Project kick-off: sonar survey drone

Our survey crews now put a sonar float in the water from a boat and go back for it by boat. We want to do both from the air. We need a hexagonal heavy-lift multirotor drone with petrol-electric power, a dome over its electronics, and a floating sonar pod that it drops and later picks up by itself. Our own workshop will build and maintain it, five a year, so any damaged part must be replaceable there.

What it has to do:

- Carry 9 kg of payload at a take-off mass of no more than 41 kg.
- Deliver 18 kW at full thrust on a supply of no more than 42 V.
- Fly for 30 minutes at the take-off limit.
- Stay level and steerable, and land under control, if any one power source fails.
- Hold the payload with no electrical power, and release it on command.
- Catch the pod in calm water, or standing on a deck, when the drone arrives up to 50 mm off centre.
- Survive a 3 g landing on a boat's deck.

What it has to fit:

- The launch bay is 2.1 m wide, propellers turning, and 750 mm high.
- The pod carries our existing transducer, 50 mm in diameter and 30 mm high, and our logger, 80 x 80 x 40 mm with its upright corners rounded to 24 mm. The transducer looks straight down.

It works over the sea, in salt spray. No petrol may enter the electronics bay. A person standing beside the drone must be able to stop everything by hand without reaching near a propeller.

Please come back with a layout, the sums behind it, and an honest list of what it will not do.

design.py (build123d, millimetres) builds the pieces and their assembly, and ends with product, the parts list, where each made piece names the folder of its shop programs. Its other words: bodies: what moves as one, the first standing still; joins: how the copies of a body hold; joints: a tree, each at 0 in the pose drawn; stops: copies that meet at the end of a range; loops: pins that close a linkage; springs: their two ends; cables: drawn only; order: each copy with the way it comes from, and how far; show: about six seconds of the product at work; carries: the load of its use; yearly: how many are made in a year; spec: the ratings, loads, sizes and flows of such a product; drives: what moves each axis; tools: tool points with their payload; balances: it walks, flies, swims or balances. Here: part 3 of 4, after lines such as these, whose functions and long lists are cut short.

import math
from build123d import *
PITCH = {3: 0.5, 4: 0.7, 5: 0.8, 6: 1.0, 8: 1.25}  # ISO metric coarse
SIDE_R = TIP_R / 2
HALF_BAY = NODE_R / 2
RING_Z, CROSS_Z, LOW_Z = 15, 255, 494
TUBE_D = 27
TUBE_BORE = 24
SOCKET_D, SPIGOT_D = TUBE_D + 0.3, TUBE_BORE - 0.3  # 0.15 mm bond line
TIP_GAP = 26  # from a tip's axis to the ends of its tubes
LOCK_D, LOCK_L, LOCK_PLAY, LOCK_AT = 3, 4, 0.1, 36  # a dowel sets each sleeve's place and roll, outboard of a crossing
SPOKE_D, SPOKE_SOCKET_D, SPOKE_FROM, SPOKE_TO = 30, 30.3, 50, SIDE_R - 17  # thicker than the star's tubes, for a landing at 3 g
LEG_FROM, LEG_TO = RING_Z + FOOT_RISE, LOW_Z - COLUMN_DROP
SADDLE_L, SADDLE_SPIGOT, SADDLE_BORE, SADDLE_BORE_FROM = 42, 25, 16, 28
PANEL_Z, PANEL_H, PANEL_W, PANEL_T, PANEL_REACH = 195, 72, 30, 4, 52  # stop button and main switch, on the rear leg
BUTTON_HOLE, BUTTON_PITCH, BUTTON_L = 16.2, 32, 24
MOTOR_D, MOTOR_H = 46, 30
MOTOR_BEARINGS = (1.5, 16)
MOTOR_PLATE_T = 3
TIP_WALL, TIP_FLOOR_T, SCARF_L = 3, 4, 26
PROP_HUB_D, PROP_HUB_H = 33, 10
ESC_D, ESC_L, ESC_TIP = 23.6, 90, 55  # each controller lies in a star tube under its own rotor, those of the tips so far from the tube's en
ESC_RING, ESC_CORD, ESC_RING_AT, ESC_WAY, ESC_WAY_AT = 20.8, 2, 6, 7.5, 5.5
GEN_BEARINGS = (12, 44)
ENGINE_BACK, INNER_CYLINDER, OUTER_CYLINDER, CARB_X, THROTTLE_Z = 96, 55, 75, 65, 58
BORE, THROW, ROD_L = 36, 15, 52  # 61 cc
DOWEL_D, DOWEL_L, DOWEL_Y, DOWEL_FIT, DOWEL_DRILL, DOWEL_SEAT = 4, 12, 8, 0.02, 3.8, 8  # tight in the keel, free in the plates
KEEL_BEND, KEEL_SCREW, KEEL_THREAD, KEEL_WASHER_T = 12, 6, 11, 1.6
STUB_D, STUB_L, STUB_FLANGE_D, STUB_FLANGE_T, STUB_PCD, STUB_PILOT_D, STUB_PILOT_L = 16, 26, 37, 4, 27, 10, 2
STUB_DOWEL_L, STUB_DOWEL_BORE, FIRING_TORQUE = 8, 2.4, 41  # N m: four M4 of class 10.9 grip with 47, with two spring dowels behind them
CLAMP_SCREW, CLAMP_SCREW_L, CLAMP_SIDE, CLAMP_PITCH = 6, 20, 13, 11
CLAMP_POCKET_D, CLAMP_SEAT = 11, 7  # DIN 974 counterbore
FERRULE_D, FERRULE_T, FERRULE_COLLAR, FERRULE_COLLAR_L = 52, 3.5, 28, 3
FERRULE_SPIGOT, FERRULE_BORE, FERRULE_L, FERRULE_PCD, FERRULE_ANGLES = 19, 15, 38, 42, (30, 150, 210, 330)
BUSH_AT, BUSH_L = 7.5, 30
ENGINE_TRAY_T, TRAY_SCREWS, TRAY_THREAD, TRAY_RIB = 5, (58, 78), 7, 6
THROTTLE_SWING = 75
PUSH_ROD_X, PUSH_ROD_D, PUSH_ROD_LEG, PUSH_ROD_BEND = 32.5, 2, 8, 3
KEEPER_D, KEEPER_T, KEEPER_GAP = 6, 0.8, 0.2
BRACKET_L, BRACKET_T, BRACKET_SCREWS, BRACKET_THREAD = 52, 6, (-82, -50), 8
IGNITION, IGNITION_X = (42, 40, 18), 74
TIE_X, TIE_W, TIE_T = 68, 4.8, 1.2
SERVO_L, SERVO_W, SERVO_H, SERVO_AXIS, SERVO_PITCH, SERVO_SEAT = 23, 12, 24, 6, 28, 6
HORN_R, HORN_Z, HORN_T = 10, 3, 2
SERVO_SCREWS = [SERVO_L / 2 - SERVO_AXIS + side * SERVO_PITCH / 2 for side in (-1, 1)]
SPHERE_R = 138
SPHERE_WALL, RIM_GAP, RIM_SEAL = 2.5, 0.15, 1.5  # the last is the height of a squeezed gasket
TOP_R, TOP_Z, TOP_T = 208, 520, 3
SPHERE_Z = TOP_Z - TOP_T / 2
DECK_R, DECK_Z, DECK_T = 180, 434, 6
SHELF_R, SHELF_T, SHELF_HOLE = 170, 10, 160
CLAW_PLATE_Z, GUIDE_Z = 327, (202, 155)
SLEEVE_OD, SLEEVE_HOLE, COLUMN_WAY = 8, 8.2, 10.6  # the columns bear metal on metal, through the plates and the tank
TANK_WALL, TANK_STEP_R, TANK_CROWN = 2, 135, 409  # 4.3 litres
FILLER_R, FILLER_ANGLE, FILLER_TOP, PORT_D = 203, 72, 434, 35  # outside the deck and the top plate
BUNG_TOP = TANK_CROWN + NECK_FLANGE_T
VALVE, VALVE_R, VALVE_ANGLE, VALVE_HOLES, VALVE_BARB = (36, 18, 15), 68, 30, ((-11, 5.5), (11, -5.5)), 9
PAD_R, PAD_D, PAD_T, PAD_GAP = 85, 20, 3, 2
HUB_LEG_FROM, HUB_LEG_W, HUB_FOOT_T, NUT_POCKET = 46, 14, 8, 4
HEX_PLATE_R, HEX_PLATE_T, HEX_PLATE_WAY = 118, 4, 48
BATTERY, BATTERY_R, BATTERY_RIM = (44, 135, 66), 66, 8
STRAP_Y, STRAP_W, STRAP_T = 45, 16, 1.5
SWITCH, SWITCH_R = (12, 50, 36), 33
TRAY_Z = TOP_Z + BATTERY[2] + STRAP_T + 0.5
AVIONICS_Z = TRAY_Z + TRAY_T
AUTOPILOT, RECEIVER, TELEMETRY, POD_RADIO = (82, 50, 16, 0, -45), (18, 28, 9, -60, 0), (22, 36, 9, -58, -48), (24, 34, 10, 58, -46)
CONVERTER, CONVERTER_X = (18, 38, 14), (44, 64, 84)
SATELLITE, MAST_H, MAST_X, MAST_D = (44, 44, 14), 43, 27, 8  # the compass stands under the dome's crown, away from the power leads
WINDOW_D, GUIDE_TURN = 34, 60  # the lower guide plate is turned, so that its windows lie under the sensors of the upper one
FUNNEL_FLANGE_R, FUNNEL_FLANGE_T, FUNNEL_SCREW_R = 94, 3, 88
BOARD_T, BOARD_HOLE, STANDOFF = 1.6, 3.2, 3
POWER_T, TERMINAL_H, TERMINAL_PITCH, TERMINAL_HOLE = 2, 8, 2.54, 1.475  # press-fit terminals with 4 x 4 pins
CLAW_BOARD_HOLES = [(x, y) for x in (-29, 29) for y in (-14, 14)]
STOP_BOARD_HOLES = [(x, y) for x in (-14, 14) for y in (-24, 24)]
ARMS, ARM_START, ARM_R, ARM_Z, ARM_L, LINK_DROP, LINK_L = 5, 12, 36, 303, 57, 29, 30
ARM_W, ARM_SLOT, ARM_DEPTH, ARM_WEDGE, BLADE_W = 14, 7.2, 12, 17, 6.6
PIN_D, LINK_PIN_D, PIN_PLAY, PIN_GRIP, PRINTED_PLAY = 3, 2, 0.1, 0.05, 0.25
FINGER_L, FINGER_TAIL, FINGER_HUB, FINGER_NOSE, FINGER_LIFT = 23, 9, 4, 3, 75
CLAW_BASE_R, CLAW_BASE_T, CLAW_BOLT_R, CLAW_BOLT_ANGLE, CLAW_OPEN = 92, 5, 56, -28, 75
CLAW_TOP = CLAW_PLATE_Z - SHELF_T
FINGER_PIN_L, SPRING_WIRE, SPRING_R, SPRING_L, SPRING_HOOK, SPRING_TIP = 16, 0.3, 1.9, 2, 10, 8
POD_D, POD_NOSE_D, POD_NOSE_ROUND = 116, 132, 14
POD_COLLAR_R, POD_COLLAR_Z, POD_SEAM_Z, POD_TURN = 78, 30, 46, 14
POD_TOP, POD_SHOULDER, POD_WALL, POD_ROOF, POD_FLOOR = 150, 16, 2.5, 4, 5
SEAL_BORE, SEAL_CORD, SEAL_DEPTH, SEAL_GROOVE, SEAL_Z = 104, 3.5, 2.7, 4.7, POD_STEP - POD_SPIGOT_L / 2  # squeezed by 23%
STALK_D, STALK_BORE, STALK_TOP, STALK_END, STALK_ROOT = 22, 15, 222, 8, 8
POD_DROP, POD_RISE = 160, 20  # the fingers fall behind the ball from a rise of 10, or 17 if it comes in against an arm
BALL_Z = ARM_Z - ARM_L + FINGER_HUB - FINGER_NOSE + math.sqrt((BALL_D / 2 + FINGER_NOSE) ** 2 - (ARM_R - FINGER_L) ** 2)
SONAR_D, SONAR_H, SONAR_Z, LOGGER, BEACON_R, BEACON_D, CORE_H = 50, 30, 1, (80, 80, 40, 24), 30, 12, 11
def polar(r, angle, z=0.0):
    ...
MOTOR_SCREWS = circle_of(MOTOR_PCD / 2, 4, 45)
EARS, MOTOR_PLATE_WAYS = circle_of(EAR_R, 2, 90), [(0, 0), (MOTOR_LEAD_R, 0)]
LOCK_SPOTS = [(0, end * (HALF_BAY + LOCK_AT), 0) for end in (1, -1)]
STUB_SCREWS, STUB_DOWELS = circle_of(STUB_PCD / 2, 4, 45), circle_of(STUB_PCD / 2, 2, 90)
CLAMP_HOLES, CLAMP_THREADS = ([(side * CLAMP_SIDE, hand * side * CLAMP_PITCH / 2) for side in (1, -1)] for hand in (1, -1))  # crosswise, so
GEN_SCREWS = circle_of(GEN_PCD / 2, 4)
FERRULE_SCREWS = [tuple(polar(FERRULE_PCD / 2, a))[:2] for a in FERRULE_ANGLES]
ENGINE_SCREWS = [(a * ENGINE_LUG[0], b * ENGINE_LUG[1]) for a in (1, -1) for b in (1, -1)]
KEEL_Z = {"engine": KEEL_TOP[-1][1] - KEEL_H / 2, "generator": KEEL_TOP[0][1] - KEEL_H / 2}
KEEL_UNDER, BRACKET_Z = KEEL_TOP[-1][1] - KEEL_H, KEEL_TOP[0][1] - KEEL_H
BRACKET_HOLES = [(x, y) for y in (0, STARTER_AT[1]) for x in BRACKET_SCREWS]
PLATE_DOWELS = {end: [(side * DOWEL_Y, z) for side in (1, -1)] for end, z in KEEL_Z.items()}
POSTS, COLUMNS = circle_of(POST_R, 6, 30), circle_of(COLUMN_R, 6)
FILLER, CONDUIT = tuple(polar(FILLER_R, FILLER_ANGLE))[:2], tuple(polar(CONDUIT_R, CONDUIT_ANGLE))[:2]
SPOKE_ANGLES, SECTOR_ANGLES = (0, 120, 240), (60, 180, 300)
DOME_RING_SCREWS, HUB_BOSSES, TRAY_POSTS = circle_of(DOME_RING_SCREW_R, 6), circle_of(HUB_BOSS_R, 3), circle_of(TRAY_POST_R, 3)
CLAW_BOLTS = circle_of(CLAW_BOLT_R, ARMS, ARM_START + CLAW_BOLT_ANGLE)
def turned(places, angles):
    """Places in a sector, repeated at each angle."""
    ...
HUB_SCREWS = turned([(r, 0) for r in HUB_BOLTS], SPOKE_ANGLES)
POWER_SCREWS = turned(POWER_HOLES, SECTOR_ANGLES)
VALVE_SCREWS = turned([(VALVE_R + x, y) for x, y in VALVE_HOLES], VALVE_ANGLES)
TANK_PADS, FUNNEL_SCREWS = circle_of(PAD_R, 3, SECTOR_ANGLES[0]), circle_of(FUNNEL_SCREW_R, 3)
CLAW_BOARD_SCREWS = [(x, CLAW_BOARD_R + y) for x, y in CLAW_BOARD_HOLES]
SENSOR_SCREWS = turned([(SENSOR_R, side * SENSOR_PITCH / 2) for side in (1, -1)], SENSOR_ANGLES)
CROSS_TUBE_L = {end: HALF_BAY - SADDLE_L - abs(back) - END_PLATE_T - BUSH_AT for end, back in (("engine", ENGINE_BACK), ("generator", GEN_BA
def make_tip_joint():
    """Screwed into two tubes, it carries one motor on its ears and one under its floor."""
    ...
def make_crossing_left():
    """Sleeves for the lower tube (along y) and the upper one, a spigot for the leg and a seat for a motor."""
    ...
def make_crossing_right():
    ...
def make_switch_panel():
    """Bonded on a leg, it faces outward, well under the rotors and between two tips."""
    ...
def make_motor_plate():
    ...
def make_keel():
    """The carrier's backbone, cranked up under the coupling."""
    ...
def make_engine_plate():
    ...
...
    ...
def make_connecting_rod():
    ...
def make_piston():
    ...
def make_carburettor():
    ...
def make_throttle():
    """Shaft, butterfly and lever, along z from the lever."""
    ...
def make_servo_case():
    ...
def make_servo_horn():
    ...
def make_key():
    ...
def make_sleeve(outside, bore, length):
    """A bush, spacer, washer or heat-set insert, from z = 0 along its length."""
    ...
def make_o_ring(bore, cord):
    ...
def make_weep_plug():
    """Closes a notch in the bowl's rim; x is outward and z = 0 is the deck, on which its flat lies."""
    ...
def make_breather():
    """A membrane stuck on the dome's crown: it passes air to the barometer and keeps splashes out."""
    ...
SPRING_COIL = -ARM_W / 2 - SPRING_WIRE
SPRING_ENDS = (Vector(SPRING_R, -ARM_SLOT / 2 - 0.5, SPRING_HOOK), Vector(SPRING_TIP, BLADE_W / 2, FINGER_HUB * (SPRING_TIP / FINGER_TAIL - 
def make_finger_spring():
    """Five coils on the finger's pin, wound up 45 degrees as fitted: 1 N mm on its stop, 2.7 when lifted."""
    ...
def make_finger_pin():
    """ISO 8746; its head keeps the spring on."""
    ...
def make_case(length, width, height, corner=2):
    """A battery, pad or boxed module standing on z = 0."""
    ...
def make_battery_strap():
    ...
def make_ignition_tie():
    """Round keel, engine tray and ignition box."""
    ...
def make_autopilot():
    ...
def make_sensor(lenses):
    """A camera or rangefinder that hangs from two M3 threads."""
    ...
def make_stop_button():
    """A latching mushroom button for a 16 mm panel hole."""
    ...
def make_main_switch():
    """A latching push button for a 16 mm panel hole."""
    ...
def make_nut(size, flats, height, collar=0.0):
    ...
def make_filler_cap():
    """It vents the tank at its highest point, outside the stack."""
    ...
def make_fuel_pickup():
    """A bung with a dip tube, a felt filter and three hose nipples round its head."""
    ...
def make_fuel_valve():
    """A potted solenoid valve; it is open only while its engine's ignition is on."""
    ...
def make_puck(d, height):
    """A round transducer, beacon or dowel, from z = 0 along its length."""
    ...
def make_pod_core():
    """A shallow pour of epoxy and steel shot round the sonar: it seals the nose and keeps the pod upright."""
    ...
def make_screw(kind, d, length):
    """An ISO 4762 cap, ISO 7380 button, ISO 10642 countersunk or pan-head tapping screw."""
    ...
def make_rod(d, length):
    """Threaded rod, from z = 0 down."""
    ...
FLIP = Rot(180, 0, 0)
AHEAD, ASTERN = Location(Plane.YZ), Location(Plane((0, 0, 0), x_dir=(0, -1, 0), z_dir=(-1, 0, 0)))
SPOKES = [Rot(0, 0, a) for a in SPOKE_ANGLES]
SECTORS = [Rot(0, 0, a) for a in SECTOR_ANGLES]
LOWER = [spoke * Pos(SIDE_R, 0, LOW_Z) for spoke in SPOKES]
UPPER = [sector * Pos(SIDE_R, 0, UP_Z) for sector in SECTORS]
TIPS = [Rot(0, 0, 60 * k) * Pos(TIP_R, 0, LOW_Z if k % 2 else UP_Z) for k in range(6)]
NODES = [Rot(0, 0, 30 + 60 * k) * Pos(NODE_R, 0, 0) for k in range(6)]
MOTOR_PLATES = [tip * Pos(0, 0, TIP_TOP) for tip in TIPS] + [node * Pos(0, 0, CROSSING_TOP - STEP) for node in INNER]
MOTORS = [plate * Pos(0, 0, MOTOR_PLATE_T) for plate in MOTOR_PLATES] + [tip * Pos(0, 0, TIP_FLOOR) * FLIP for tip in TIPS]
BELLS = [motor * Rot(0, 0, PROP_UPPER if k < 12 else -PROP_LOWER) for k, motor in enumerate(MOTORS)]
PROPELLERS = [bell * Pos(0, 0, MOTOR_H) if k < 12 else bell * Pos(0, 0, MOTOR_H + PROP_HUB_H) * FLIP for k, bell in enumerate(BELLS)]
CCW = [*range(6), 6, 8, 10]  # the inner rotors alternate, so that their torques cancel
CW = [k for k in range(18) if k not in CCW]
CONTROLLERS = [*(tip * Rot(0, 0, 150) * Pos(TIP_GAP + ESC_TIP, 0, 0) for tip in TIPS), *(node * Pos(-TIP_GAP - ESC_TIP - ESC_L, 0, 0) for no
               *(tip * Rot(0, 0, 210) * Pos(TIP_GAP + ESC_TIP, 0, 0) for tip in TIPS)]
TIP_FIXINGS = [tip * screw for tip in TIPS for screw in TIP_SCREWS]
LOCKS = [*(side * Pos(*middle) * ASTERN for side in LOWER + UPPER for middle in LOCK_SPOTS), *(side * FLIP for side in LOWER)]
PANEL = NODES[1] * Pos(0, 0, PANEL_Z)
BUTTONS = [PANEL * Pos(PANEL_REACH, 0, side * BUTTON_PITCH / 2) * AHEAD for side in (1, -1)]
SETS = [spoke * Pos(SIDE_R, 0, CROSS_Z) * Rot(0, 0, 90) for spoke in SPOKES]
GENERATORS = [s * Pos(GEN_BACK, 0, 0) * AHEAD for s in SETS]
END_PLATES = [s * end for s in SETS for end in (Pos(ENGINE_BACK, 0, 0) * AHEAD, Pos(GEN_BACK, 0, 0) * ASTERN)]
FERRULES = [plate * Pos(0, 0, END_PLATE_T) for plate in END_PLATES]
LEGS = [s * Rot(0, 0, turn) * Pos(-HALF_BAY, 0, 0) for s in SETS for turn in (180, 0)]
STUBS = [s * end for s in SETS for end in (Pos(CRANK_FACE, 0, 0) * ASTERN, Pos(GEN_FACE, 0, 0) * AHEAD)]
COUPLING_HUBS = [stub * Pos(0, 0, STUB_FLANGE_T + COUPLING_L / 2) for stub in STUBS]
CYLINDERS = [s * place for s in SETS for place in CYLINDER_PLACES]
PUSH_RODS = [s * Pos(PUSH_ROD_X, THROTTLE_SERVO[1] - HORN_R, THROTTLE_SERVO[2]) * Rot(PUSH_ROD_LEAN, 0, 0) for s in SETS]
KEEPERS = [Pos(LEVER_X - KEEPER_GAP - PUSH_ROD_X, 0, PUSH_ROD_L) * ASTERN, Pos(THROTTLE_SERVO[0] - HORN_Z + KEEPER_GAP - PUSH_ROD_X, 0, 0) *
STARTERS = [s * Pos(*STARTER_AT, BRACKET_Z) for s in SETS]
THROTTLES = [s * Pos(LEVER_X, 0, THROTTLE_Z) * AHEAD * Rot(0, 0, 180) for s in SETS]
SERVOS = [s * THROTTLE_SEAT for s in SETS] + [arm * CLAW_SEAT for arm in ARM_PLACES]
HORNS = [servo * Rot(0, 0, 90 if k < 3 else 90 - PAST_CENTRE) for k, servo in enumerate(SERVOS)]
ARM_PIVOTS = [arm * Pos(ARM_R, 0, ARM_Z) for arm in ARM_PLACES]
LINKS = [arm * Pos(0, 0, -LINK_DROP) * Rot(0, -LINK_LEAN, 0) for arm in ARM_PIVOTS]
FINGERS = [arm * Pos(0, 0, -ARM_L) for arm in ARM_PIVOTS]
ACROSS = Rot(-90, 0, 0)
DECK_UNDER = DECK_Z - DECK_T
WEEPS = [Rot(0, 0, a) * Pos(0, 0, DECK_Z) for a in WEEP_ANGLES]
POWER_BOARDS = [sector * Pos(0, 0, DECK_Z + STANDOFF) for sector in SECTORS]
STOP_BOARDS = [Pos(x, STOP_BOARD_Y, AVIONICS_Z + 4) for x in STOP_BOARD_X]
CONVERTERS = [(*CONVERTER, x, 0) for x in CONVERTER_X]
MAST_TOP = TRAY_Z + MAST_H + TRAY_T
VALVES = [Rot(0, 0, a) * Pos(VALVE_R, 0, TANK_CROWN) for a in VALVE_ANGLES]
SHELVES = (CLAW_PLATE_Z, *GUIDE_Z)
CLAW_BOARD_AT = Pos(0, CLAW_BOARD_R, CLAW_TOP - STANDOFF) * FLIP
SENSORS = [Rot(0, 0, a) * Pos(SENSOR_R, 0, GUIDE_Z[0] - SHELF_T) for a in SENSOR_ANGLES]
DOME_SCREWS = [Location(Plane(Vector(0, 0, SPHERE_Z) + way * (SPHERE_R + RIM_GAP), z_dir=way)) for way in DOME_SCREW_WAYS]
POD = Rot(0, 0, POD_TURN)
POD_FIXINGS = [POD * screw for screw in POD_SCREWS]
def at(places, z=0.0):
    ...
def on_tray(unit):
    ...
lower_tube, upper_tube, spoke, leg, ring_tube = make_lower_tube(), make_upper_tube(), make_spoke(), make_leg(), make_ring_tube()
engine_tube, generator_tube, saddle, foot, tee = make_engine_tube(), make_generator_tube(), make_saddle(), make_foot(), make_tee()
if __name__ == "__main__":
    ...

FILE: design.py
    tip_joint, crossing_left, crossing_right, motor_plate = make_tip_joint(), make_crossing_left(), make_crossing_right(), make_motor_plate()
    motor_stator, motor_winding, motor_bell, motor_bearing = make_motor_stator(), make_motor_winding(), make_motor_bell(), make_bearing(5, 11, 5)
    propeller_ccw, propeller_cw, controller, controller_ring = make_propeller_ccw(), make_propeller_cw(), make_rotor_controller(), make_o_ring((ESC_RING + TUBE_BORE) / 2 - ESC_CORD, ESC_CORD)
    generator_stator, generator_winding, generator_bell = make_generator_stator(), make_generator_winding(), make_generator_bell()
    generator_bearing, crank_bearing = make_bearing(10, 26, 8), make_bearing(12, 28, 8)
    crankcase, cylinder, spark_plug, crankshaft = make_crankcase(), make_cylinder(), make_spark_plug(), make_crankshaft()
    connecting_rod, piston, carburettor, throttle = make_connecting_rod(), make_piston(), make_carburettor(), make_throttle()
    keel, engine_plate, generator_plate, ferrule = make_keel(), make_engine_plate(), make_generator_plate(), make_ferrule()
    stub_shaft, key, coupling_hub = make_stub_shaft(), make_key(), make_coupling_hub()
    engine_tray, push_rod, ignition = make_engine_tray(), make_push_rod(), make_case(*IGNITION)
    ignition_tie, keel_dowel, stub_dowel, lock_dowel = make_ignition_tie(), make_puck(DOWEL_D, DOWEL_L), make_sleeve(DOWEL_D + PIN_GRIP, STUB_DOWEL_BORE, STUB_DOWEL_L), make_puck(LOCK_D, LOCK_L)
    starter, controller_bracket, rod_keeper = make_starter_controller(), make_controller_bracket(), make_sleeve(KEEPER_D, PUSH_ROD_D, KEEPER_T)
    bush, standoff = make_sleeve(TUBE_BORE - 0.1, FERRULE_SPIGOT + 0.1, BUSH_L), make_sleeve(6, BOARD_HOLE, STANDOFF)
    servo_case, servo_horn, claw_arm, claw_finger, claw_link = make_servo_case(), make_servo_horn(), make_claw_arm(), make_claw_finger(), make_claw_link()
    post, guide_plate, power_board, stop_board, converter = make_post(), make_guide_plate(), make_power_board(), make_stop_board(), make_case(*CONVERTER)
    short_spacer, sump_spacer, long_spacer, column_rod = make_short_spacer(), make_sump_spacer(), make_long_spacer(), make_rod(5, 300)
    battery, battery_strap, battery_switch = make_case(*BATTERY), make_battery_strap(), make_case(*SWITCH)
    weep_plug, rim_gasket = make_weep_plug(), make_sleeve(2 * SPHERE_R, 2 * (SPHERE_R - SPHERE_WALL), RIM_SEAL)
    tank_neck, tank_pad, fuel_valve, plate_sleeve = make_tank_neck(), make_puck(PAD_D, PAD_T), make_fuel_valve(), make_sleeve(SLEEVE_OD, 5.3, SHELF_T)
    insert_m3, insert_m4 = make_sleeve(4, 3, -4), make_sleeve(5, 4, -6)
    nut_m4, nut_m5, button_nut, washer_m5 = make_nut(4, 7, 3.2, 1.8), make_nut(5, 8, 4.7, 1.5), make_nut(16, 19, 4), make_sleeve(10, 5.3, 1)
    arm_pin, link_pin, finger_pin, finger_spring = make_puck(PIN_D, ARM_W), make_sleeve(LINK_PIN_D, 1.2, 6), make_finger_pin(), make_finger_spring()
    sunk_m3x8, sunk_m3x10, sunk_m4x10, sunk_m5x12, sunk_m5x25 = (make_screw("countersunk", *size) for size in ((3, 8), (3, 10), (4, 10), (5, 12), (5, 25)))
    button_m3x6, button_m3x8, button_m3x10, button_m3x12, button_m3x16, button_m3x20 = (make_screw("button", 3, length) for length in (6, 8, 10, 12, 16, 20))
    button_m4x8, button_m4x12, button_m4x16, button_m4x25, button_m5x12, button_m6x16 = (make_screw("button", *size) for size in ((4, 8), (4, 12), (4, 16), (4, 25), (5, 12), (6, 16)))
    keel_screw, keel_washer = make_screw("cap", KEEL_SCREW, 16), make_sleeve(12, 6.4, KEEL_WASHER_T)
    coupling_screw, servo_screw = make_screw("cap", CLAMP_SCREW, CLAMP_SCREW_L), make_screw("tapping", 2.2, 6.5)

    assembly = Compound(children=[
        *[Pos(0, 0, RING_Z) * node * foot for node in NODES],  # Foot
        *[Rot(0, 0, 60 * k) * Pos(SIDE_R, 0, RING_Z) * ring_tube for k in range(6)],  # Ring tube
        *[place * Pos(0, 0, LEG_FROM - CROSS_Z) * leg for place in LEGS],  # Leg
        *[place * saddle for place in LEGS],  # Saddle
        PANEL * make_switch_panel(),  # Switch panel-1
        BUTTONS[0] * make_stop_button(),  # Stop button-1
        BUTTONS[1] * make_main_switch(),  # Main switch-1
        *[place * Pos(0, 0, -PANEL_T) * FLIP * button_nut for place in BUTTONS],  # Button nut
        *[place * Pos(SADDLE_L + CROSS_TUBE_L["engine"] / 2, 0, 0) * Rot(0, 0, 90) * engine_tube for place in LEGS[0::2]],  # Engine tube
        *[place * Pos(SADDLE_L + CROSS_TUBE_L["generator"] / 2, 0, 0) * Rot(0, 0, 90) * generator_tube for place in LEGS[1::2]],  # Generator tube
        *[place * Pos(0, 0, BUSH_AT) * bush for place in FERRULES],  # Rubber bush
        *[place * ferrule for place in FERRULES],  # Ferrule
        *[side * lower_tube for side in LOWER],  # Lower tube
        *[side * upper_tube for side in UPPER],  # Upper tube
        *[side * tee for side in LOWER],  # Tee
        *[side * Pos(0, HALF_BAY, 0) * crossing_left for side in LOWER],  # Crossing left
        *[side * Pos(0, -HALF_BAY, 0) * crossing_right for side in LOWER],  # Crossing right
        *[place * Pos(0, 0, TUBE_BORE / 2) * lock_dowel for place in LOCKS],  # Lock dowel
        *[tip * tip_joint for tip in TIPS],  # Tip joint
        *[place * Pos(0, 0, SPIGOT_D / 2 - 0.3) * insert_m4 for place in TIP_FIXINGS],  # Tip insert
        *[place * Pos(0, 0, TUBE_D / 2) * button_m4x8 for place in TIP_FIXINGS],  # Tip screw
        *[place * Pos((SPOKE_FROM + SPOKE_TO) / 2, 0, LOW_Z) * Rot(0, 0, 90) * spoke for place in SPOKES],  # Spoke

        *[place * motor_plate for place in MOTOR_PLATES],  # Motor plate
        *[place * ear * insert_m4 for place in MOTOR_PLATES for ear in at(EARS)],  # Ear insert
        *[place * ear * button_m4x8 for place in MOTOR_PLATES for ear in at(EARS, MOTOR_PLATE_T)],  # Ear screw
        *[place * motor_stator for place in MOTORS],  # Motor stator
        *[place * motor_winding for place in MOTORS],  # Motor winding
        *[place * Pos(0, 0, z) * motor_bearing for place in MOTORS for z in MOTOR_BEARINGS],  # Motor bearing
        *[place * motor_bell for place in BELLS],  # Motor bell
        *[place * hole * FLIP * sunk_m3x8 for k, place in enumerate(MOTORS) for hole in at(MOTOR_SCREWS, -MOTOR_PLATE_T if k < 12 else -TIP_FLOOR_T)],  # Motor screw
        *[PROPELLERS[k] * propeller_ccw for k in CCW],  # Propeller CCW
        *[PROPELLERS[k] * propeller_cw for k in CW],  # Propeller CW
        *[place * Pos(0, 0, MOTOR_H + PROP_HUB_H) * button_m6x16 for place in BELLS],  # Propeller screw
        *[place * AHEAD * controller for place in CONTROLLERS],  # Rotor controller
        *[place * Pos(x, 0, 0) * AHEAD * controller_ring for place in CONTROLLERS for x in (ESC_RING_AT, ESC_L - ESC_RING_AT)],  # Controller ring

        *[s * crankcase for s in SETS],  # Crankcase
        *[place * cylinder for place in CYLINDERS],  # Cylinder
        *[place * spark_plug for place in CYLINDERS],  # Spark plug
        *[s * Pos(x, 0, 0) * AHEAD * crank_bearing for s in SETS for x in CRANK_BEARINGS],  # Crank bearing
        *[s * crankshaft for s in SETS],  # Crankshaft
        *[place * connecting_rod for place in CYLINDERS],  # Connecting rod
        *[place * piston for place in CYLINDERS],  # Piston
        *[s * carburettor for s in SETS],  # Carburettor
        *[place * throttle for place in THROTTLES],  # Throttle
        *[place * generator_stator for place in GENERATORS],  # Generator stator
        *[place * generator_winding for place in GENERATORS],  # Generator winding
        *[place * Pos(0, 0, z) * generator_bearing for place in GENERATORS for z in GEN_BEARINGS],  # Generator bearing
        *[place * generator_bell for place in GENERATORS],  # Generator bell
        *[place * stub_shaft for place in STUBS],  # Stub shaft
        *[place * hole * sunk_m4x10 for place in STUBS for hole in at(STUB_SCREWS, STUB_FLANGE_T)],  # Stub screw
        *[place * hole * stub_dowel for place in STUBS for hole in at(STUB_DOWELS, STUB_FLANGE_T - STUB_DOWEL_L)],  # Stub dowel
        *[place * key for place in STUBS],  # Key
        *[place * coupling_hub for place in COUPLING_HUBS],  # Coupling hub
        *[place * Pos(CLAMP_SEAT, y, z) * AHEAD * coupling_screw for place in COUPLING_HUBS for y, z in CLAMP_HOLES],  # Coupling screw
        *[s * keel for s in SETS],  # Keel
        *[place * engine_plate for place in END_PLATES[0::2]],  # Engine plate
        *[place * generator_plate for place in END_PLATES[1::2]],  # Generator plate
        *[place * hole * sunk_m5x12 for place in FERRULES[0::2] for hole in at(ENGINE_SCREWS)],  # Engine screw
        *[place * hole * sunk_m4x10 for place in FERRULES[1::2] for hole in at(GEN_SCREWS)],  # Generator screw
        *[place * hole * keel_dowel for place, end in zip(FERRULES, [*KEEL_Z] * 3) for hole in at(PLATE_DOWELS[end], -DOWEL_L)],  # Keel dowel
        *[place * Pos(0, KEEL_Z[end], 0) * keel_washer for place, end in zip(FERRULES, [*KEEL_Z] * 3)],  # Keel washer
        *[place * Pos(0, KEEL_Z[end], KEEL_WASHER_T) * keel_screw for place, end in zip(FERRULES, [*KEEL_Z] * 3)],  # Keel screw
        *[place * hole * button_m4x8 for place in FERRULES for hole in at(FERRULE_SCREWS, FERRULE_T)],  # Ferrule screw
        *[s * engine_tray for s in SETS],  # Engine tray
        *[s * Pos(x, 0, KEEL_UNDER - ENGINE_TRAY_T) * FLIP * sunk_m3x10 for s in SETS for x in TRAY_SCREWS],  # Tray screw
        *[s * Pos(IGNITION_X, 0, KEEL_UNDER - ENGINE_TRAY_T) * FLIP * ignition for s in SETS],  # Ignition box
        *[s * Pos(TIE_X, 0, 0) * Rot(0, 0, 90) * ignition_tie for s in SETS],  # Ignition tie
        *[place * push_rod for place in PUSH_RODS],  # Push rod
        *[place * end * rod_keeper for place in PUSH_RODS for end in KEEPERS],  # Rod keeper
        *[s * Pos(0, 0, BRACKET_Z - BRACKET_T) * controller_bracket for s in SETS],  # Controller bracket
        *[place * starter for place in STARTERS],  # Starter controller
        *[s * hole * FLIP * button_m4x12 for s in SETS for hole in at(BRACKET_HOLES, BRACKET_Z - BRACKET_T)],  # Bracket screw
        *[place * servo_case for place in SERVOS],  # Servo case
        *[place * servo_horn for place in HORNS],  # Servo horn
        *[place * Pos(x, 0, 2 - SERVO_SEAT) * servo_screw for place in SERVOS for x in SERVO_SCREWS],  # Servo screw

        Pos(0, 0, DECK_UNDER) * make_deck(),  # Deck-1
        Pos(0, 0, DECK_Z) * make_hub(),  # Hub-1
        *[hole * FLIP * sunk_m5x25 for hole in at(HUB_SCREWS, DECK_UNDER)],  # Hub screw
        *[hole * nut_m5 for hole in at(HUB_SCREWS, DECK_Z + HUB_FOOT_T)],  # Hub nut
        *[place * power_board for place in POWER_BOARDS],  # Power board
        *[hole * standoff for hole in at(POWER_SCREWS, DECK_Z) + at(CLAW_BOARD_SCREWS, CLAW_TOP - STANDOFF)],  # Standoff
        *[hole * button_m3x10 for hole in at(POWER_SCREWS, DECK_Z + STANDOFF + POWER_T)],  # Power board screw
        Pos(0, 0, SPHERE_Z) * make_bowl(),  # Bowl-1
        *[place * weep_plug for place in WEEPS],  # Weep plug
        *[hole * post for hole in at(POSTS, DECK_Z)],  # Post
        *[hole * button_m5x12 for hole in [h * FLIP for h in at(POSTS, DECK_UNDER)] + at(POSTS, TOP_Z)],  # Post screw
        Pos(0, 0, TOP_Z - TOP_T) * make_top_plate(),  # Top plate-1
        *[Pos(0, 0, z) * rim_gasket for z in (TOP_Z, TOP_Z - TOP_T - RIM_SEAL)],  # Rim gasket
        Pos(0, 0, SPHERE_Z) * make_dome_ring(),  # Dome ring-1
        *[hole * insert_m3 for hole in [h * FLIP for h in at(DOME_RING_SCREWS, TOP_Z)] + [s * Pos(0, 0, -SPHERE_WALL - RIM_GAP - 0.2) for s in DOME_SCREWS]],  # Ring insert
        *[hole * FLIP * button_m3x8 for hole in at(DOME_RING_SCREWS, TOP_Z - TOP_T)],  # Ring screw
        Pos(0, 0, SPHERE_Z) * make_dome(),  # Dome-1
        Pos(0, 0, SPHERE_Z) * make_breather(),  # Breather-1
        *[place * button_m3x6 for place in DOME_SCREWS],  # Dome screw
        Pos(0, 0, TOP_Z - HEX_PLATE_T) * make_electronics_plate(),  # Electronics plate-1
        *[hole * insert_m4 for hole in at(HUB_BOSSES, TOP_Z - HEX_PLATE_T) + at(TRAY_POSTS, TRAY_Z)],  # Stack insert
        *[hole * sunk_m4x10 for hole in at(HUB_BOSSES, TOP_Z)],  # Plate screw
        *[sector * Pos(BATTERY_R, 0, TOP_Z) * battery for sector in SECTORS],  # Battery
        *[sector * Pos(BATTERY_R, side * STRAP_Y, TOP_Z) * battery_strap for sector in SECTORS for side in (1, -1)],  # Battery strap
        *[sector * Pos(SWITCH_R, 0, TOP_Z) * battery_switch for sector in SECTORS],  # Battery switch
        Pos(0, 0, TRAY_Z) * make_avionics_tray(),  # Avionics tray-1
        *[hole * button_m4x8 for hole in at(TRAY_POSTS, AVIONICS_Z)],  # Avionics screw
        on_tray(AUTOPILOT) * make_autopilot(),  # Autopilot-1
        *[on_tray(unit) * converter for unit in CONVERTERS],  # Converter
        on_tray(RECEIVER) * make_case(*RECEIVER[:3]),  # Pilot receiver-1
        on_tray(TELEMETRY) * make_case(*TELEMETRY[:3]),  # Telemetry radio-1
        on_tray(POD_RADIO) * make_case(*POD_RADIO[:3]),  # Pod radio-1
        Pos(0, 0, MAST_TOP) * make_case(*SATELLITE, 12),  # Satellite receiver-1
        *[place * stop_board for place in STOP_BOARDS],  # Stop board
        *[place * hole * insert_m3 for place in STOP_BOARDS for hole in at(STOP_BOARD_HOLES)],  # Board insert
        *[place * hole * button_m3x6 for place in STOP_BOARDS for hole in at(STOP_BOARD_HOLES, BOARD_T)],  # Stop board screw

        *[hole * column_rod for hole in at(COLUMNS, DECK_Z)],  # Column rod
        *[hole * short_spacer for hole in at(COLUMNS, GUIDE_Z[1])],  # Short spacer
        *[hole * sump_spacer for hole in at(COLUMNS, CLAW_PLATE_Z)],  # Sump spacer
        *[hole * long_spacer for hole in at(COLUMNS, GUIDE_Z[0])],  # Long spacer
        *[hole * plate_sleeve for z in SHELVES for hole in at(COLUMNS, z - SHELF_T)],  # Plate sleeve
        *[hole * FLIP * washer_m5 for hole in at(COLUMNS, GUIDE_Z[1] - SHELF_T)],  # Column washer
        *[hole * FLIP * nut_m5 for hole in at(COLUMNS, GUIDE_Z[1] - SHELF_T - 1)],  # Column nut
        Location() * make_tank(),  # Tank-1
        *[place * tank_neck for place in (Pos(*FILLER, FILLER_TOP), Pos(0, 0, BUNG_TOP))],  # Tank neck
        Pos(*FILLER, FILLER_TOP) * make_filler_cap(),  # Filler cap-1
        Pos(0, 0, BUNG_TOP) * make_fuel_pickup(),  # Fuel pickup-1
        *[place * fuel_valve for place in VALVES],  # Fuel valve
        *[hole * insert_m3 for hole in at(VALVE_SCREWS, TANK_CROWN)],  # Valve insert
        *[hole * button_m3x20 for hole in at(VALVE_SCREWS, TANK_CROWN + VALVE[2])],  # Valve screw
        *[hole * tank_pad for hole in at(TANK_PADS, DECK_UNDER - PAD_GAP)],  # Tank pad
        Pos(0, 0, CLAW_TOP) * make_claw_plate(),  # Claw plate-1
        *[Pos(0, 0, z - SHELF_T) * Rot(0, 0, turn) * guide_plate for z, turn in zip(GUIDE_Z, (0, GUIDE_TURN))],  # Guide plate
        Location() * make_funnel(),  # Funnel-1

        *[hole * FLIP * button_m3x12 for hole in at(turned(FUNNEL_SCREWS, [GUIDE_TURN]), GUIDE_Z[1] - SHELF_T - FUNNEL_FLANGE_T)],  # Funnel screw
        SENSORS[0] * make_sensor([(0, 16)]),  # Infrared camera-1
        SENSORS[1] * make_sensor([(-7.5, 13), (7.5, 13)]),  # Rangefinder-1
        *[hole * button_m3x16 for hole in at(SENSOR_SCREWS, GUIDE_Z[0])],  # Sensor screw

        Location() * make_claw_base(),  # Claw base-1
        *[hole * button_m4x25 for hole in at(CLAW_BOLTS, CLAW_PLATE_Z)],  # Claw screw
        *[hole * FLIP * nut_m4 for hole in at(CLAW_BOLTS, CLAW_TOP - CLAW_BASE_T)],  # Claw nut
        CLAW_BOARD_AT * make_claw_board(),  # Claw board-1
        *[CLAW_BOARD_AT * hole * button_m3x12 for hole in at(CLAW_BOARD_HOLES, BOARD_T)],  # Claw board screw
        *[place * claw_arm for place in ARM_PIVOTS],  # Claw arm
        *[place * claw_finger for place in FINGERS],  # Claw finger
        *[place * finger_spring for place in FINGERS],  # Finger spring
        *[place * Pos(0, SPRING_COIL - SPRING_L - SPRING_WIRE, 0) * ACROSS * FLIP * finger_pin for place in FINGERS],  # Finger pin
        *[place * claw_link for place in LINKS],  # Claw link
        *[place * Pos(0, -ARM_W / 2, z) * ACROSS * arm_pin for place in ARM_PIVOTS for z in ARM_PINS[:2]],  # Arm pin
        *[place * Pos(LINK_L, -3, 0) * ACROSS * link_pin for place in LINKS],  # Link pin

        POD * make_pod_shell(),  # Pod shell-1
        POD * make_pod_nose(),  # Pod nose-1
        POD * make_pod_core(),  # Pod core-1
        Pos(0, 0, SEAL_Z) * make_o_ring(SEAL_BORE, SEAL_CORD),  # Pod seal-1
        *[place * Pos(0, 0, POD_D / 2 - 0.3) * insert_m4 for place in POD_FIXINGS],  # Pod insert
        *[place * Pos(0, 0, POD_COLLAR_R * math.sqrt(3) / 2) * button_m4x16 for place in POD_FIXINGS],  # Pod screw
        Pos(0, 0, BALL_Z) * make_capture_ball(),  # Capture ball-1
        Pos(0, 0, STALK_TOP - STALK_END) * FLIP * make_screw("cap", 8, 25),  # Ball screw-1
        Pos(0, 0, SONAR_Z) * make_puck(SONAR_D, SONAR_H),  # Sonar-1
        POD * Pos(0, 0, SONAR_Z + SONAR_H) * make_case(*LOGGER),  # Logger-1
        POD * Pos(BEACON_R, 0, POD_TOP - POD_ROOF) * make_puck(BEACON_D, POD_ROOF + 3),  # Beacon-1
    ])


# The product

UP, DOWN = (0, 0, 1), (0, 0, -1)


def spot(place, *point):
    return [round(v, 3) for v in (place * Pos(*point)).position]


def aim(place, *way):
    return [round(v, 5) for v in (place * Pos(*way)).position - place.position]


def copies(piece, count, group=0):
    """The names of the group-th lot of so many copies."""
    return [f"{piece}-{count * group + k + 1}" for k in range(count)]


def each(name, count, value):
    """The same value for so many joints of one kind."""
    return {f"{name} {k + 1}": value for k in range(count)}


def put(names, way=None, travel=40, **more):
    return {"put": [names] if isinstance(names, str) else names, **({"from": list(way), "travel": travel} if way else {}), **more}


def built(name, steps, way, travel):
    """A sub-assembly, and the step that brings it in."""
    return [{"group": name, "steps": steps}, put("@" + name, way, travel)]


def made(folder, material, finish, **more):
    return {"folder": folder, "material": material, "finish": finish, **more}


def bought(name, material, finish, grams, **more):
    return {"bought": name, "material": material, "finish": finish, "grams": grams, **more}


def thread(d, start, end, pitch=None, male=False):
    return {"male": male, "d": d, "pitch": pitch or PITCH[d], "from": list(start), "to": list(end)}


def threads(d, places, low, high):
    return [thread(d, (x, y, low), (x, y, high)) for x, y in places]


def star_tube(angle):
    """The star tube whose side faces that way."""
    return f"{'Upper' if angle % 120 else 'Lower'} tube-{angle % 360 // 120 + 1}"


def crossing(n):
    return f"Crossing {'right' if n % 2 else 'left'}-{(n + 1) // 2 % 3 + 1}"


def leg_at(n):
    return f"Leg-{((n + 1) // 2 % 3) * 2 + n % 2 + 1}"


def propeller(k):
    return f"Propeller CCW-{CCW.index(k) + 1}" if k in CCW else f"Propeller CW-{CW.index(k) + 1}"


def motor_unit(k):
    return [f"Motor stator-{k + 1}", f"Motor winding-{k + 1}", f"Motor bell-{k + 1}", *copies("Motor bearing", 2, k)]


def servo_unit(k):
    return [f"Servo case-{k + 1}", f"Servo horn-{k + 1}"]


def controller_unit(k):
    return [f"Rotor controller-{k + 1}", *copies("Controller ring", 2, k)]


CONTROLLER_TUBES = [star_tube(a) for a in [*range(60, 420, 60), *(60 + 120 * (n // 2) for n in range(6)), *range(-60, 300, 60)]]
LOCK_TUBES = [*(star_tube(a) for a in SPOKE_ANGLES + SECTOR_ANGLES for _ in LOCK_SPOTS), *(star_tube(a) for a in SPOKE_ANGLES)]
CROSS_TUBES = [f"{end} tube-{k + 1}" for k in range(3) for end in ("Engine", "Generator")]
ON_TRAY = ["Autopilot-1", *copies("Converter", 3), "Pilot receiver-1", "Telemetry radio-1", "Pod radio-1", "Satellite receiver-1"]
POD_PIECES = ["Pod shell-1", "Pod nose-1", "Pod core-1", "Pod seal-1", "Capture ball-1", "Ball screw-1", "Sonar-1", "Logger-1", "Beacon-1", *copies("Pod insert", 3), *copies("Pod screw", 3)]

# Epoxy bonds the frame and the tank's necks, and seals the pod's ball screw, sonar and beacon; the bowl stands in a bead of sealant,
# which also closes the gaps round the spokes, their cable ends and the cable way through the deck
joins = [[a, b, "glue"] for a, b in [
    *((f"Ring tube-{k + 1}", f"Foot-{(k - back) % 6 + 1}") for k in range(6) for back in (0, 1)),
    *((leg_at(n), end) for n in range(6) for end in (f"Foot-{n + 1}", crossing(n))),
    *((crossing(n), star_tube(60 * n + turn)) for n in range(6) for turn in (0, 60)),
    *(pair for k in (1, 2, 3) for pair in ((f"Tee-{k}", f"Lower tube-{k}"), (f"Tee-{k}", f"Spoke-{k}"), (f"Spoke-{k}", "Hub-1"))),
    *(pair for k, tube in enumerate(CROSS_TUBES, 1) for pair in ((f"Saddle-{k}", f"Leg-{k}"), (f"Saddle-{k}", tube), (f"Rubber bush-{k}", tube), (f"Rubber bush-{k}", f"Ferrule-{k}"))),
    *((f"Lock dowel-{k}", tube) for k, tube in enumerate(LOCK_TUBES, 1)), ("Switch panel-1", leg_at(1)),
    ("Bowl-1", "Deck-1"), *((neck, "Tank-1") for neck in copies("Tank neck", 2)),
    ("Ball screw-1", "Pod shell-1"), ("Pod core-1", "Pod nose-1"), ("Sonar-1", "Pod nose-1"), ("Beacon-1", "Pod shell-1")]]
# Small boxes stand upright on double-sided tape; the tank's pads, the rim gaskets and the breather stick by themselves; neither tape nor tack is drawn
joins += [[a, b, "glue"] for a, b in [
    *((switch, "Electronics plate-1") for switch in copies("Battery switch", 3)), *((unit, "Avionics tray-1") for unit in ON_TRAY),
    ("Logger-1", "Sonar-1"), *((pad, "Tank-1") for pad in copies("Tank pad", 3)),
    *((gasket, "Top plate-1") for gasket in copies("Rim gasket", 2)), ("Breather-1", "Dome-1")]]
# Screws in metal have a thread locker that is safe on acrylic; it is listed only for those that spin
joins += [[a, b, "glue"] for a, b in [
    *((f"Propeller screw-{k}", f"Motor bell-{k}") for k in range(1, 19)),
    *((screw, f"Coupling hub-{k if k % 2 else k + 2}") for k in range(6) for screw in copies("Coupling screw", 2, k)),
    *((screw, f"{'Generator bell' if k % 2 else 'Crankshaft'}-{k // 2 + 1}") for k in range(6) for screw in copies("Stub screw", 4, k))]]
joins += [[a, b, "press"] for a, b in [
    *((insert, f"Tip joint-{k + 1}" if k < 6 else crossing(k - 6)) for k in range(12) for insert in copies("Ear insert", 2, k)),
    *((insert, f"Tip joint-{k + 1}") for k in range(6) for insert in copies("Tip insert", 2, k)),
    *((insert, "Dome ring-1") for insert in copies("Ring insert", 12)), *((insert, "Avionics tray-1") for insert in copies("Board insert", 12)),
    *((insert, "Tank-1") for insert in copies("Valve insert", 6)), *((insert, "Pod shell-1") for insert in copies("Pod insert", 3)),
    *((insert, host) for k, host in enumerate(("Hub-1", "Electronics plate-1")) for insert in copies("Stack insert", 3, k))]]
# A controller is held by its two O-rings. It is plugged in at the tube's open end, and a draw cord takes the slack of its leads back
# toward the tube's middle; with the tip joint off, a hook draws it out again on that slack, which is not drawn
joins += [[a, b, "press"] for a, b in [
    *((ring, gripped) for k, tube in enumerate(CONTROLLER_TUBES) for ring in copies("Controller ring", 2, k) for gripped in (tube, f"Rotor controller-{k + 1}")),
    *((dowel, f"Keel-{k + 1}") for k in range(3) for dowel in copies("Keel dowel", 4, k)),
    *((dowel, host) for k in range(6) for dowel in copies("Stub dowel", 2, k) for host in (f"Stub shaft-{k + 1}", f"{'Generator bell' if k % 2 else 'Crankshaft'}-{k // 2 + 1}")),
    *((pin, f"Claw arm-{k + 1}") for k in range(ARMS) for pin in (*copies("Arm pin", 2, k), f"Finger pin-{k + 1}")),
    *((f"Link pin-{k + 1}", f"Claw link-{k + 1}") for k in range(ARMS)), ("Pod seal-1", "Pod shell-1"),
    *((plug, "Bowl-1") for plug in copies("Weep plug", 6))]]
joins += [[keeper, f"Push rod-{k + 1}", "clamp"] for k in range(3) for keeper in copies("Rod keeper", 2, k)]
joins += [[half, stub, "clamp"] for k in range(3) for half in copies("Coupling hub", 2, k) for stub in copies("Stub shaft", 2, k)]
joins += [[a, b, "tie"] for k in range(3) for a, b in [
    *((strap, held) for strap in copies("Battery strap", 2, k) for held in (f"Battery-{k + 1}", "Electronics plate-1")),
    *((f"Ignition tie-{k + 1}", f"{held}-{k + 1}") for held in ("Ignition box", "Keel"))]]

bodies, joints, loops, stops, drives, springs = {"frame": ["Deck-1"], "pod": POD_PIECES}, [], [], [], [], []


def joint(name, on, pieces, place, point, axis, kind="hinge", **more):
    bodies[name] = pieces
    joints.append({"name": name, "type": kind, "on": on, "moves": name, "at": spot(place, *point), "axis": aim(place, *axis), **more})


def loop(first, second, place, point, axis):
    loops.append({"between": [first, second], "at": spot(place, *point), "axis": aim(place, *axis)})


def drive(name, fixed, moving, rated, peak, speed):
    drives.append({"joint": name, "by": [fixed, moving], "rated": rated, "peak": peak, "speed": speed})


for k, motor in enumerate(MOTORS):
    joint(f"rotor {k + 1}", "frame", [f"Motor bell-{k + 1}", propeller(k), f"Propeller screw-{k + 1}"], motor, (0, 0, MOTOR_BEARINGS[1]), UP if k < 12 else DOWN)
    drive(f"rotor {k + 1}", f"Motor stator-{k + 1}", f"Motor bell-{k + 1}", 1.05, 1.2, 9600 * 6)
for k, s in enumerate(SETS):
    n = k + 1
    joint(f"engine {n}", "frame", [f"Crankshaft-{n}", f"Generator bell-{n}", *copies("Coupling screw", 4, k), *copies("Stub screw", 8, k), *copies("Stub dowel", 4, k),
                                   *(name for piece in ("Stub shaft", "Key", "Coupling hub") for name in copies(piece, 2, k))], s, (CRANK_BEARINGS[1], 0, 0), (1, 0, 0))
    # the generator only cranks the engine; in flight the pistons drive the shaft, with these torques, and the generator is the load
    drive(f"engine {n}", f"Generator stator-{n}", f"Generator bell-{n}", 6.3, 6.8, 8500 * 6)
    for c in (2 * n - 1, 2 * n):
        joint(f"rod {c}", f"engine {n}", [f"Connecting rod-{c}"], CYLINDERS[c - 1], (0, THROW, 0), (1, 0, 0))
        joint(f"piston {c}", "frame", [f"Piston-{c}"], CYLINDERS[c - 1], (0, THROW + ROD_L, 0), (0, 1, 0), "slide")
        loop(f"rod {c}", f"piston {c}", CYLINDERS[c - 1], (0, THROW + ROD_L, 0), (1, 0, 0))
    joint(f"throttle servo {n}", "frame", [f"Servo horn-{n}"], SERVOS[k], (0, 0, 0), UP, range=[-THROTTLE_SWING / 2, THROTTLE_SWING / 2])
    drive(f"throttle servo {n}", *servo_unit(k), 0.3, 0.6, 400)
    joint(f"push rod {n}", f"throttle servo {n}", [f"Push rod-{n}", *copies("Rod keeper", 2, k)], HORNS[k], (HORN_R, 0, HORN_Z + HORN_T / 2), UP)
    joint(f"throttle {n}", "frame", [f"Throttle-{n}"], s, (CARB_X, 0, THROTTLE_Z), (1, 0, 0))
    loop(f"push rod {n}", f"throttle {n}", THROTTLES[k], (HORN_R, 0, HORN_T / 2), UP)
for k, place in enumerate(ARM_PIVOTS):
    n = k + 1
    # shut, horn and link stand past their dead centre: the pod's weight presses the link on its stop, and the claw holds without power
    joint(f"claw {n}", "frame", [f"Servo horn-{n + 3}"], SERVOS[k + 3], (0, 0, 0), UP, range=[0, CLAW_OPEN])
    drive(f"claw {n}", *servo_unit(k + 3), 0.3, 0.6, 400)
    joint(f"link {n}", f"claw {n}", [f"Claw link-{n}", f"Link pin-{n}"], LINKS[k], (LINK_L, 0, 0), (0, 1, 0))
    joint(f"arm {n}", "frame", [f"Claw arm-{n}", *copies("Arm pin", 2, k), f"Finger pin-{n}", f"Finger spring-{n}"], place, (0, 0, 0), (0, -1, 0))
    loop(f"link {n}", f"arm {n}", place, (0, 0, -LINK_DROP), (0, 1, 0))
    stops.append({"joint": f"claw {n}", "at": 0, "between": [f"Claw link-{n}", "Claw base-1"]})
    joint(f"finger {n}", f"arm {n}", [f"Claw finger-{n}"], place, (0, 0, -ARM_L), (0, 1, 0), range=[0, FINGER_LIFT], after={f"claw {n}": CLAW_OPEN})
    stops += [{"joint": f"finger {n}", "at": end, "between": [f"Claw finger-{n}", f"Claw arm-{n}"]} for end in (0, FINGER_LIFT)]
    springs.append({"copy": f"Finger spring-{n}", "from": [f"arm {n}", spot(FINGERS[k], *SPRING_ENDS[0])], "to": [f"finger {n}", spot(FINGERS[k], *SPRING_ENDS[1])]})
CLAW_OPENED = each("claw", ARMS, CLAW_OPEN)
# The pod, 1.44 kg in 1.8 litres, floats upright with a draught of 117. In calm water the drone sinks over it until the ground ring is 0.14 m under,
# 25 mm short of the sensors; the funnel leads the ball into the cup, and as the drone lifts, it falls back on all five fingers, which hold it at 0.
joint("pod", "frame", POD_PIECES, Location(), (0, 0, BALL_Z), DOWN, "slide", range=[-POD_RISE, POD_DROP], comes_out=True, after=CLAW_OPENED, holds_by=["Capture ball-1", "Claw finger-1"])
stops.append({"joint": "pod", "at": -POD_RISE, "between": ["Capture ball-1", "Claw base-1"]})


def half_ring(k):
    """Three feet and the two tubes between them, about foot k."""
    steps = [put(f"Foot-{k + 1}")]
    for tube, end, turn in ((k, k - 1, 240), (k + 1, k + 1, 120)):
        way = aim(NODES[k], *polar(1, turn))
        steps += [put(f"Ring tube-{tube % 6 + 1}", way), put(f"Foot-{end % 6 + 1}", way)]
    return steps


def panel_steps():
    nuts = put(copies("Button nut", 2), path=[aim(PANEL, 3 - BUTTON_L, 0, 0), aim(PANEL, 0, PANEL_W, 0)])
    return built("panel", [put("Switch panel-1"), put(["Stop button-1", "Main switch-1"], aim(PANEL, 1, 0, 0)), nuts], DOWN, 200)


def cage_steps():
    steps = [*half_ring(1), put(["Ring tube-1", "Ring tube-4"], (0, -1, 0)), *built("half ring", half_ring(4), (0, -1, 0), 40)]
    for k, place in enumerate(LEGS):
        chain = (f"Saddle-{k + 1}", CROSS_TUBES[k], f"Rubber bush-{k + 1}", f"Ferrule-{k + 1}")
        panel = panel_steps() if f"Leg-{k + 1}" == leg_at(1) else []
        steps += built(f"leg {k + 1}", [put(f"Leg-{k + 1}"), *panel, *(put(name, aim(place, 1, 0, 0)) for name in chain)], UP, 40)
    return steps


def lock_steps(tube):
    """The dowels that set the sleeves on a star tube before the epoxy is injected."""
    return [put(f"Lock dowel-{k + 1}", aim(place, *UP), 15) for k, place in enumerate(LOCKS) if LOCK_TUBES[k] == tube]


def star_steps():
    nuts = [put(copies("Hub nut", 2, k), path=[[0, 0, NUT_POCKET + 1], aim(spoke, 0, 80, 0)]) for k, spoke in enumerate(SPOKES)]
    steps = [put("Deck-1"), put(copies("Standoff", 12), UP), put(copies("Power board", 3), UP), put(copies("Power board screw", 12), UP),
             *built("hub", [put("Hub-1"), put(copies("Stack insert", 3), UP, 10), *nuts], UP, 40), put(copies("Hub screw", 6), DOWN),
             put("Bowl-1", UP, 100), *(put(f"Weep plug-{k + 1}", aim(place, 1, 0, 0), 20) for k, place in enumerate(WEEPS)),
             put(copies("Post", 6), UP), put(copies("Post screw", 6), DOWN)]
    for k, side in enumerate(LOWER):
        sleeves = [put(f"Tee-{k + 1}", aim(side, 0, 1, 0), 680), put(f"Crossing left-{k + 1}", aim(side, 0, 1, 0), 480), put(f"Crossing right-{k + 1}", aim(side, 0, -1, 0), 480),
                   put(copies("Ear insert", 2, 6 + 2 * k) + copies("Ear insert", 2, 6 + (2 * k - 1) % 6), UP, 10)]
        tube = f"Lower tube-{k + 1}"
        steps += [put(f"Spoke-{k + 1}", aim(side, 1, 0, 0), 100), *built(f"lower side {k + 1}", [put(tube), *sleeves, *lock_steps(tube)], aim(side, 1, 0, 0), 40)]
    for k, side in enumerate(UPPER):
        steps += [put(f"Upper tube-{k + 1}", aim(side, 0, 1, 0), 920), *lock_steps(f"Upper tube-{k + 1}")]
    for rotors, depth in ((range(6, 12), 2 * (HALF_BAY - TIP_GAP) - ESC_TIP), ([*range(6), *range(12, 18)], ESC_TIP + ESC_L)):
        steps += [put(controller_unit(k), aim(CONTROLLERS[k], -1, 0, 0), round(depth) + 5) for k in rotors]
    for k, tip in enumerate(TIPS):
        inserts, screws = ([put(f"{piece}-{n + 1}", aim(TIP_FIXINGS[n], *UP), 10) for n in (2 * k, 2 * k + 1)] for piece in ("Tip insert", "Tip screw"))
        steps += [*built(f"tip {k + 1}", [put(f"Tip joint-{k + 1}"), *inserts, put(copies("Ear insert", 2, k), UP, 10), put(motor_unit(k + 12), DOWN),
                                          put(copies("Motor screw", 4, k + 12), UP)], aim(tip, 1, 0, 0), 50), *screws]
    return steps


def claw_steps():
    steps = [put("Claw base-1")]
    for k, place in enumerate(ARM_PIVOTS):
        side, pins = aim(place, 0, -1, 0), copies("Arm pin", 2, k)
        steps += [put(servo_unit(k + 3), side, 24), put(copies("Servo screw", 2, k + 3), side, 12), put(f"Claw link-{k + 1}", DOWN, 20), put(f"Link pin-{k + 1}", side, 8),
                  put(f"Claw arm-{k + 1}", DOWN, 35), put(pins, side, 15)]
    return [put("Claw plate-1"), put(copies("Plate sleeve", 6), UP, 15), *built("claw", steps, DOWN, 20), put(copies("Claw screw", ARMS), UP), put(copies("Claw nut", ARMS), DOWN, 12),
            put(copies("Standoff", 4, 3), DOWN), put("Claw board-1", DOWN), put(copies("Claw board screw", 4), DOWN)]


def pod_steps():
    inserts, screws = ([put(f"{piece}-{k + 1}", aim(place, *UP), 20) for k, place in enumerate(POD_FIXINGS)] for piece in ("Pod insert", "Pod screw"))
    nose = [put("Pod nose-1"), put("Sonar-1", UP), put("Pod core-1", in_place="poured"), put("Logger-1", UP)]
    return [put("Pod shell-1"), *inserts, put("Capture ball-1", UP), put("Ball screw-1", DOWN, 220), put("Beacon-1", UP), put("Pod seal-1", in_place="opened"),
            *built("pod nose", nose, DOWN, 60), *screws]


def column_steps():
    tank = [put("Tank-1"), put(copies("Tank neck", 2) + copies("Valve insert", 6) + copies("Tank pad", 3), UP, 15), put("Fuel pickup-1", UP, 110), put("Filler cap-1", UP),
            put(copies("Fuel valve", 3), UP), put(copies("Valve screw", 6), UP)]
    upper = [put("Guide plate-1"), put(copies("Plate sleeve", 6, 1), UP, 15), put(["Infrared camera-1", "Rangefinder-1"], DOWN), put(copies("Sensor screw", 4), UP)]
    lower = [put("Guide plate-2"), put(copies("Plate sleeve", 6, 2), UP, 15), put("Funnel-1", DOWN, 100), put(copies("Funnel screw", 3), DOWN)]
    fingers = [step for k, place in enumerate(FINGERS) for step in (
        put(f"Claw finger-{k + 1}", aim(place, 1, 0, 0)), put(f"Finger spring-{k + 1}", aim(place, 0, -1, 0), 12), put(f"Finger pin-{k + 1}", aim(place, 0, -1, 0), 17))]
    return [put(copies("Column rod", 6), DOWN, 10), put(copies("Sump spacer", 6), DOWN, 300), *built("tank", tank, DOWN, 320),
            *built("claw plate", claw_steps(), DOWN, 200), put(copies("Long spacer", 6), DOWN, 190), *built("sensor plate", upper, DOWN, 80), put(copies("Short spacer", 6), DOWN, 70),
            *built("lowest plate", lower, DOWN, 110), put(copies("Column washer", 6), DOWN, 20), put(copies("Column nut", 6), DOWN, 20), *built("pod", pod_steps(), DOWN, POD_DROP), *fingers]


def stub_steps(k):
    along, out = aim(STUBS[k], *UP), aim(STUBS[k], 1, 0, 0)
    return [*built(f"stub {k + 1}", [put(f"Stub shaft-{k + 1}"), put(f"Key-{k + 1}", out, 10)], along, 20), put(copies("Stub dowel", 2, k), along, 30), put(copies("Stub screw", 4, k), along)]


def clamp_screws(half):
    return put(copies("Coupling screw", 2, half), aim(COUPLING_HUBS[half], 1, 0, 0))


def coupling_steps(k):
    """The halves go on the engine's stub, dry, with two screws left slack for the generator's. All four are tightened after the keel's, so no end load is locked in."""
    return [*(put(f"Coupling hub-{half + 1}", aim(COUPLING_HUBS[half], 1, 0, 0)) for half in (2 * k, 2 * k + 1)), clamp_screws(2 * k + 1)]


def set_steps(k):
    n, ahead, astern = k + 1, aim(SETS[k], 1, 0, 0), aim(SETS[k], -1, 0, 0)
    keel = [put(f"Keel-{n}"), put(copies("Keel dowel", 2, 2 * k), ahead, 10), put(copies("Keel dowel", 2, 2 * k + 1), astern, 10)]
    engine = [put([*(f"{piece}-{n}" for piece in ("Crankcase", "Crankshaft", "Carburettor", "Throttle")), *copies("Crank bearing", len(CRANK_BEARINGS), k),
                   *(name for piece in ("Cylinder", "Spark plug", "Connecting rod", "Piston") for name in copies(piece, 2, k))]),
              *stub_steps(2 * k), *coupling_steps(k),
              put(f"Engine plate-{n}", ahead), put(copies("Engine screw", 4, k), ahead), put(f"Push rod-{n}", ahead, 5.5), put(f"Rod keeper-{2 * n - 1}", astern, 5),
              {"group": f"keel {n}", "steps": keel}, put(f"@keel {n}", path=[aim(SETS[k], -6, 0, 0), [0, 0, -40]]),
              put(f"Keel washer-{2 * n - 1}", ahead), put(f"Keel screw-{2 * n - 1}", ahead),
              *built(f"engine tray {n}", [put(f"Engine tray-{n}"), put(servo_unit(k), astern, 24), put(copies("Servo screw", 2, k), astern, 12)], ahead, 6),
              put(copies("Tray screw", 2, k), DOWN), put(f"Rod keeper-{2 * n}", path=[aim(SETS[k], 3, 0, 0), aim(SETS[k], 0, -15, 0)]),
              put(f"Ignition box-{n}", DOWN), put(f"Ignition tie-{n}", in_place="tied")]
    generator = [put([*(f"Generator {part}-{n}" for part in ("stator", "winding", "bell")), *copies("Generator bearing", 2, k)]), *stub_steps(2 * k + 1),
                 put(f"Generator plate-{n}", astern), put(copies("Generator screw", 4, k), astern)]
    starter = [put(f"Controller bracket-{n}", DOWN), put(copies("Bracket screw", 2, 2 * k), DOWN), put(f"Starter controller-{n}", UP), put(copies("Bracket screw", 2, 2 * k + 1), DOWN)]
    # every lead and hose of a set is plugged outside the tubes, after the set is bolted in
    return [*built(f"set {n}", [*engine, *built(f"generator {n}", generator, astern, 30), put(f"Keel washer-{2 * n}", astern), put(f"Keel screw-{2 * n}", astern),
                                clamp_screws(2 * k), *starter], aim(SETS[k], 0, -1, 0), 170),
            put(copies("Ferrule screw", 4, 2 * k), ahead, 12), put(copies("Ferrule screw", 4, 2 * k + 1), astern, 12)]


def dome_steps():
    plate = [put("Electronics plate-1"), put(copies("Stack insert", 3, 1) + copies("Battery switch", 3), UP)]
    tray = [put("Avionics tray-1"), put(copies("Board insert", 12), UP), put(copies("Stop board", 3), UP), put(copies("Stop board screw", 12), UP), put(ON_TRAY[:-1], UP), put(ON_TRAY[-1], UP)]
    top = [put("Dome ring-1"), put(copies("Ring insert", 6), DOWN, 10), *(put(f"Ring insert-{k + 7}", aim(s, *UP), 10) for k, s in enumerate(DOME_SCREWS)),
           put("Top plate-1", DOWN), put(copies("Ring screw", 6), DOWN), put("Rim gasket-1", UP, 20), put("Rim gasket-2", DOWN, 20)]
    return [*built("electronics", plate, UP, 40), put(copies("Plate screw", 3), UP), put(copies("Battery", 3), UP, 80), put(copies("Battery strap", 6), in_place="tied"),
            *built("avionics", tray, UP, 20), put(copies("Avionics screw", 3), UP), *built("top", top, UP, 130), put(copies("Post screw", 6, 1), UP), put("Dome-1", UP, 110), put("Breather-1", UP, 20),
            *(put(f"Dome screw-{k + 1}", aim(s, *UP), 10) for k, s in enumerate(DOME_SCREWS))]


def rotor_steps():
    steps = []
    for k in range(12):
        steps += built(f"motor {k + 1}", [put(motor_unit(k)), put(f"Motor plate-{k + 1}", DOWN), put(copies("Motor screw", 4, k), DOWN)], UP, 20)
    return [*steps, put(copies("Ear screw", 24), UP), put([propeller(k) for k in range(12)], UP), put(copies("Propeller screw", 12), UP),
            put([propeller(k) for k in range(12, 18)], DOWN), put(copies("Propeller screw", 6, 2), DOWN)]


# Draw cords are laid in the tubes before they are bonded, and cables pulled in after; the steps leave them out
order = [*cage_steps(), *built("star", star_steps() + column_steps(), UP, 520), *(step for k in range(3) for step in set_steps(k)), *dome_steps(), *rotor_steps()]

# Rails. Three systems of 37 to 42 V and 155 A each feed three rotors of either sense: one the inner ring, and two share the tips, taking upper
# and lower rotors in turn. Each has its own generator set, battery, converter and boards. With one system out the rest keep the drone level and straight.
# In bursts of 10 s a system carries 205 A, which generator and battery share, each on terminals of its own.
#   generator -> three leads -> starter controller, which cranks, rectifies, holds the bus at 42 V and the charge under 2 C
#     -> two plugs, four 8 AWG leads up the leg and along the spoke -> power board, 5 kW, 120 A;
#   battery (10 cells, 3.3 Ah, with protection and thermistor) -> battery switch with 200 A fuse and current sensor -> 6 AWG pair -> power board;
#   power board -> six 40 A fuses and XT60 -> feed (two 12 AWG cores and a signal pair) -> rotor controller, 26 A, 34 in bursts -> three leads -> motor.
#   All are ETFE, 150 deg C; a spoke's cables lose 12 W a metre in hover and 73 at full power.
# 6 V, 10 A: battery switch's fused auxiliary output -> converter -> stop board -> four fuses:
#   ignition, 2 A -> transistor -> ignition box, fuel valve and the starter controller's enable; servo, 2 A -> throttle servo;
#   avionics, 2 A -> one of the autopilot's three supply inputs -> radios and sensors; claw, 3 A, of two boards through diodes, each on its own contacts -> claw board -> five servos.
# Stop: each battery switch is on only while its own twin lead is closed through one pole each of main switch and stop button. Either one
#   takes off batteries, 6 V, ignitions and fuel. The remote stop, from the autopilot or straight from the receiver, is a signal for each engine
#   that must be driven to stop it, and leaves the batteries on; a lost signal stops nothing.
# Fuel: tank, vented by its cap -> felt filter and dip tube -> three valves with check valves -> FKM hoses, tied outside the tubes
#   -> the carburettors' own pumps; 4.3 litres last 35 minutes at 41 kg.
cables = []
BLACK, RED, YELLOW = "black rubber", "#b02018 plastic", "#d8b020 plastic"
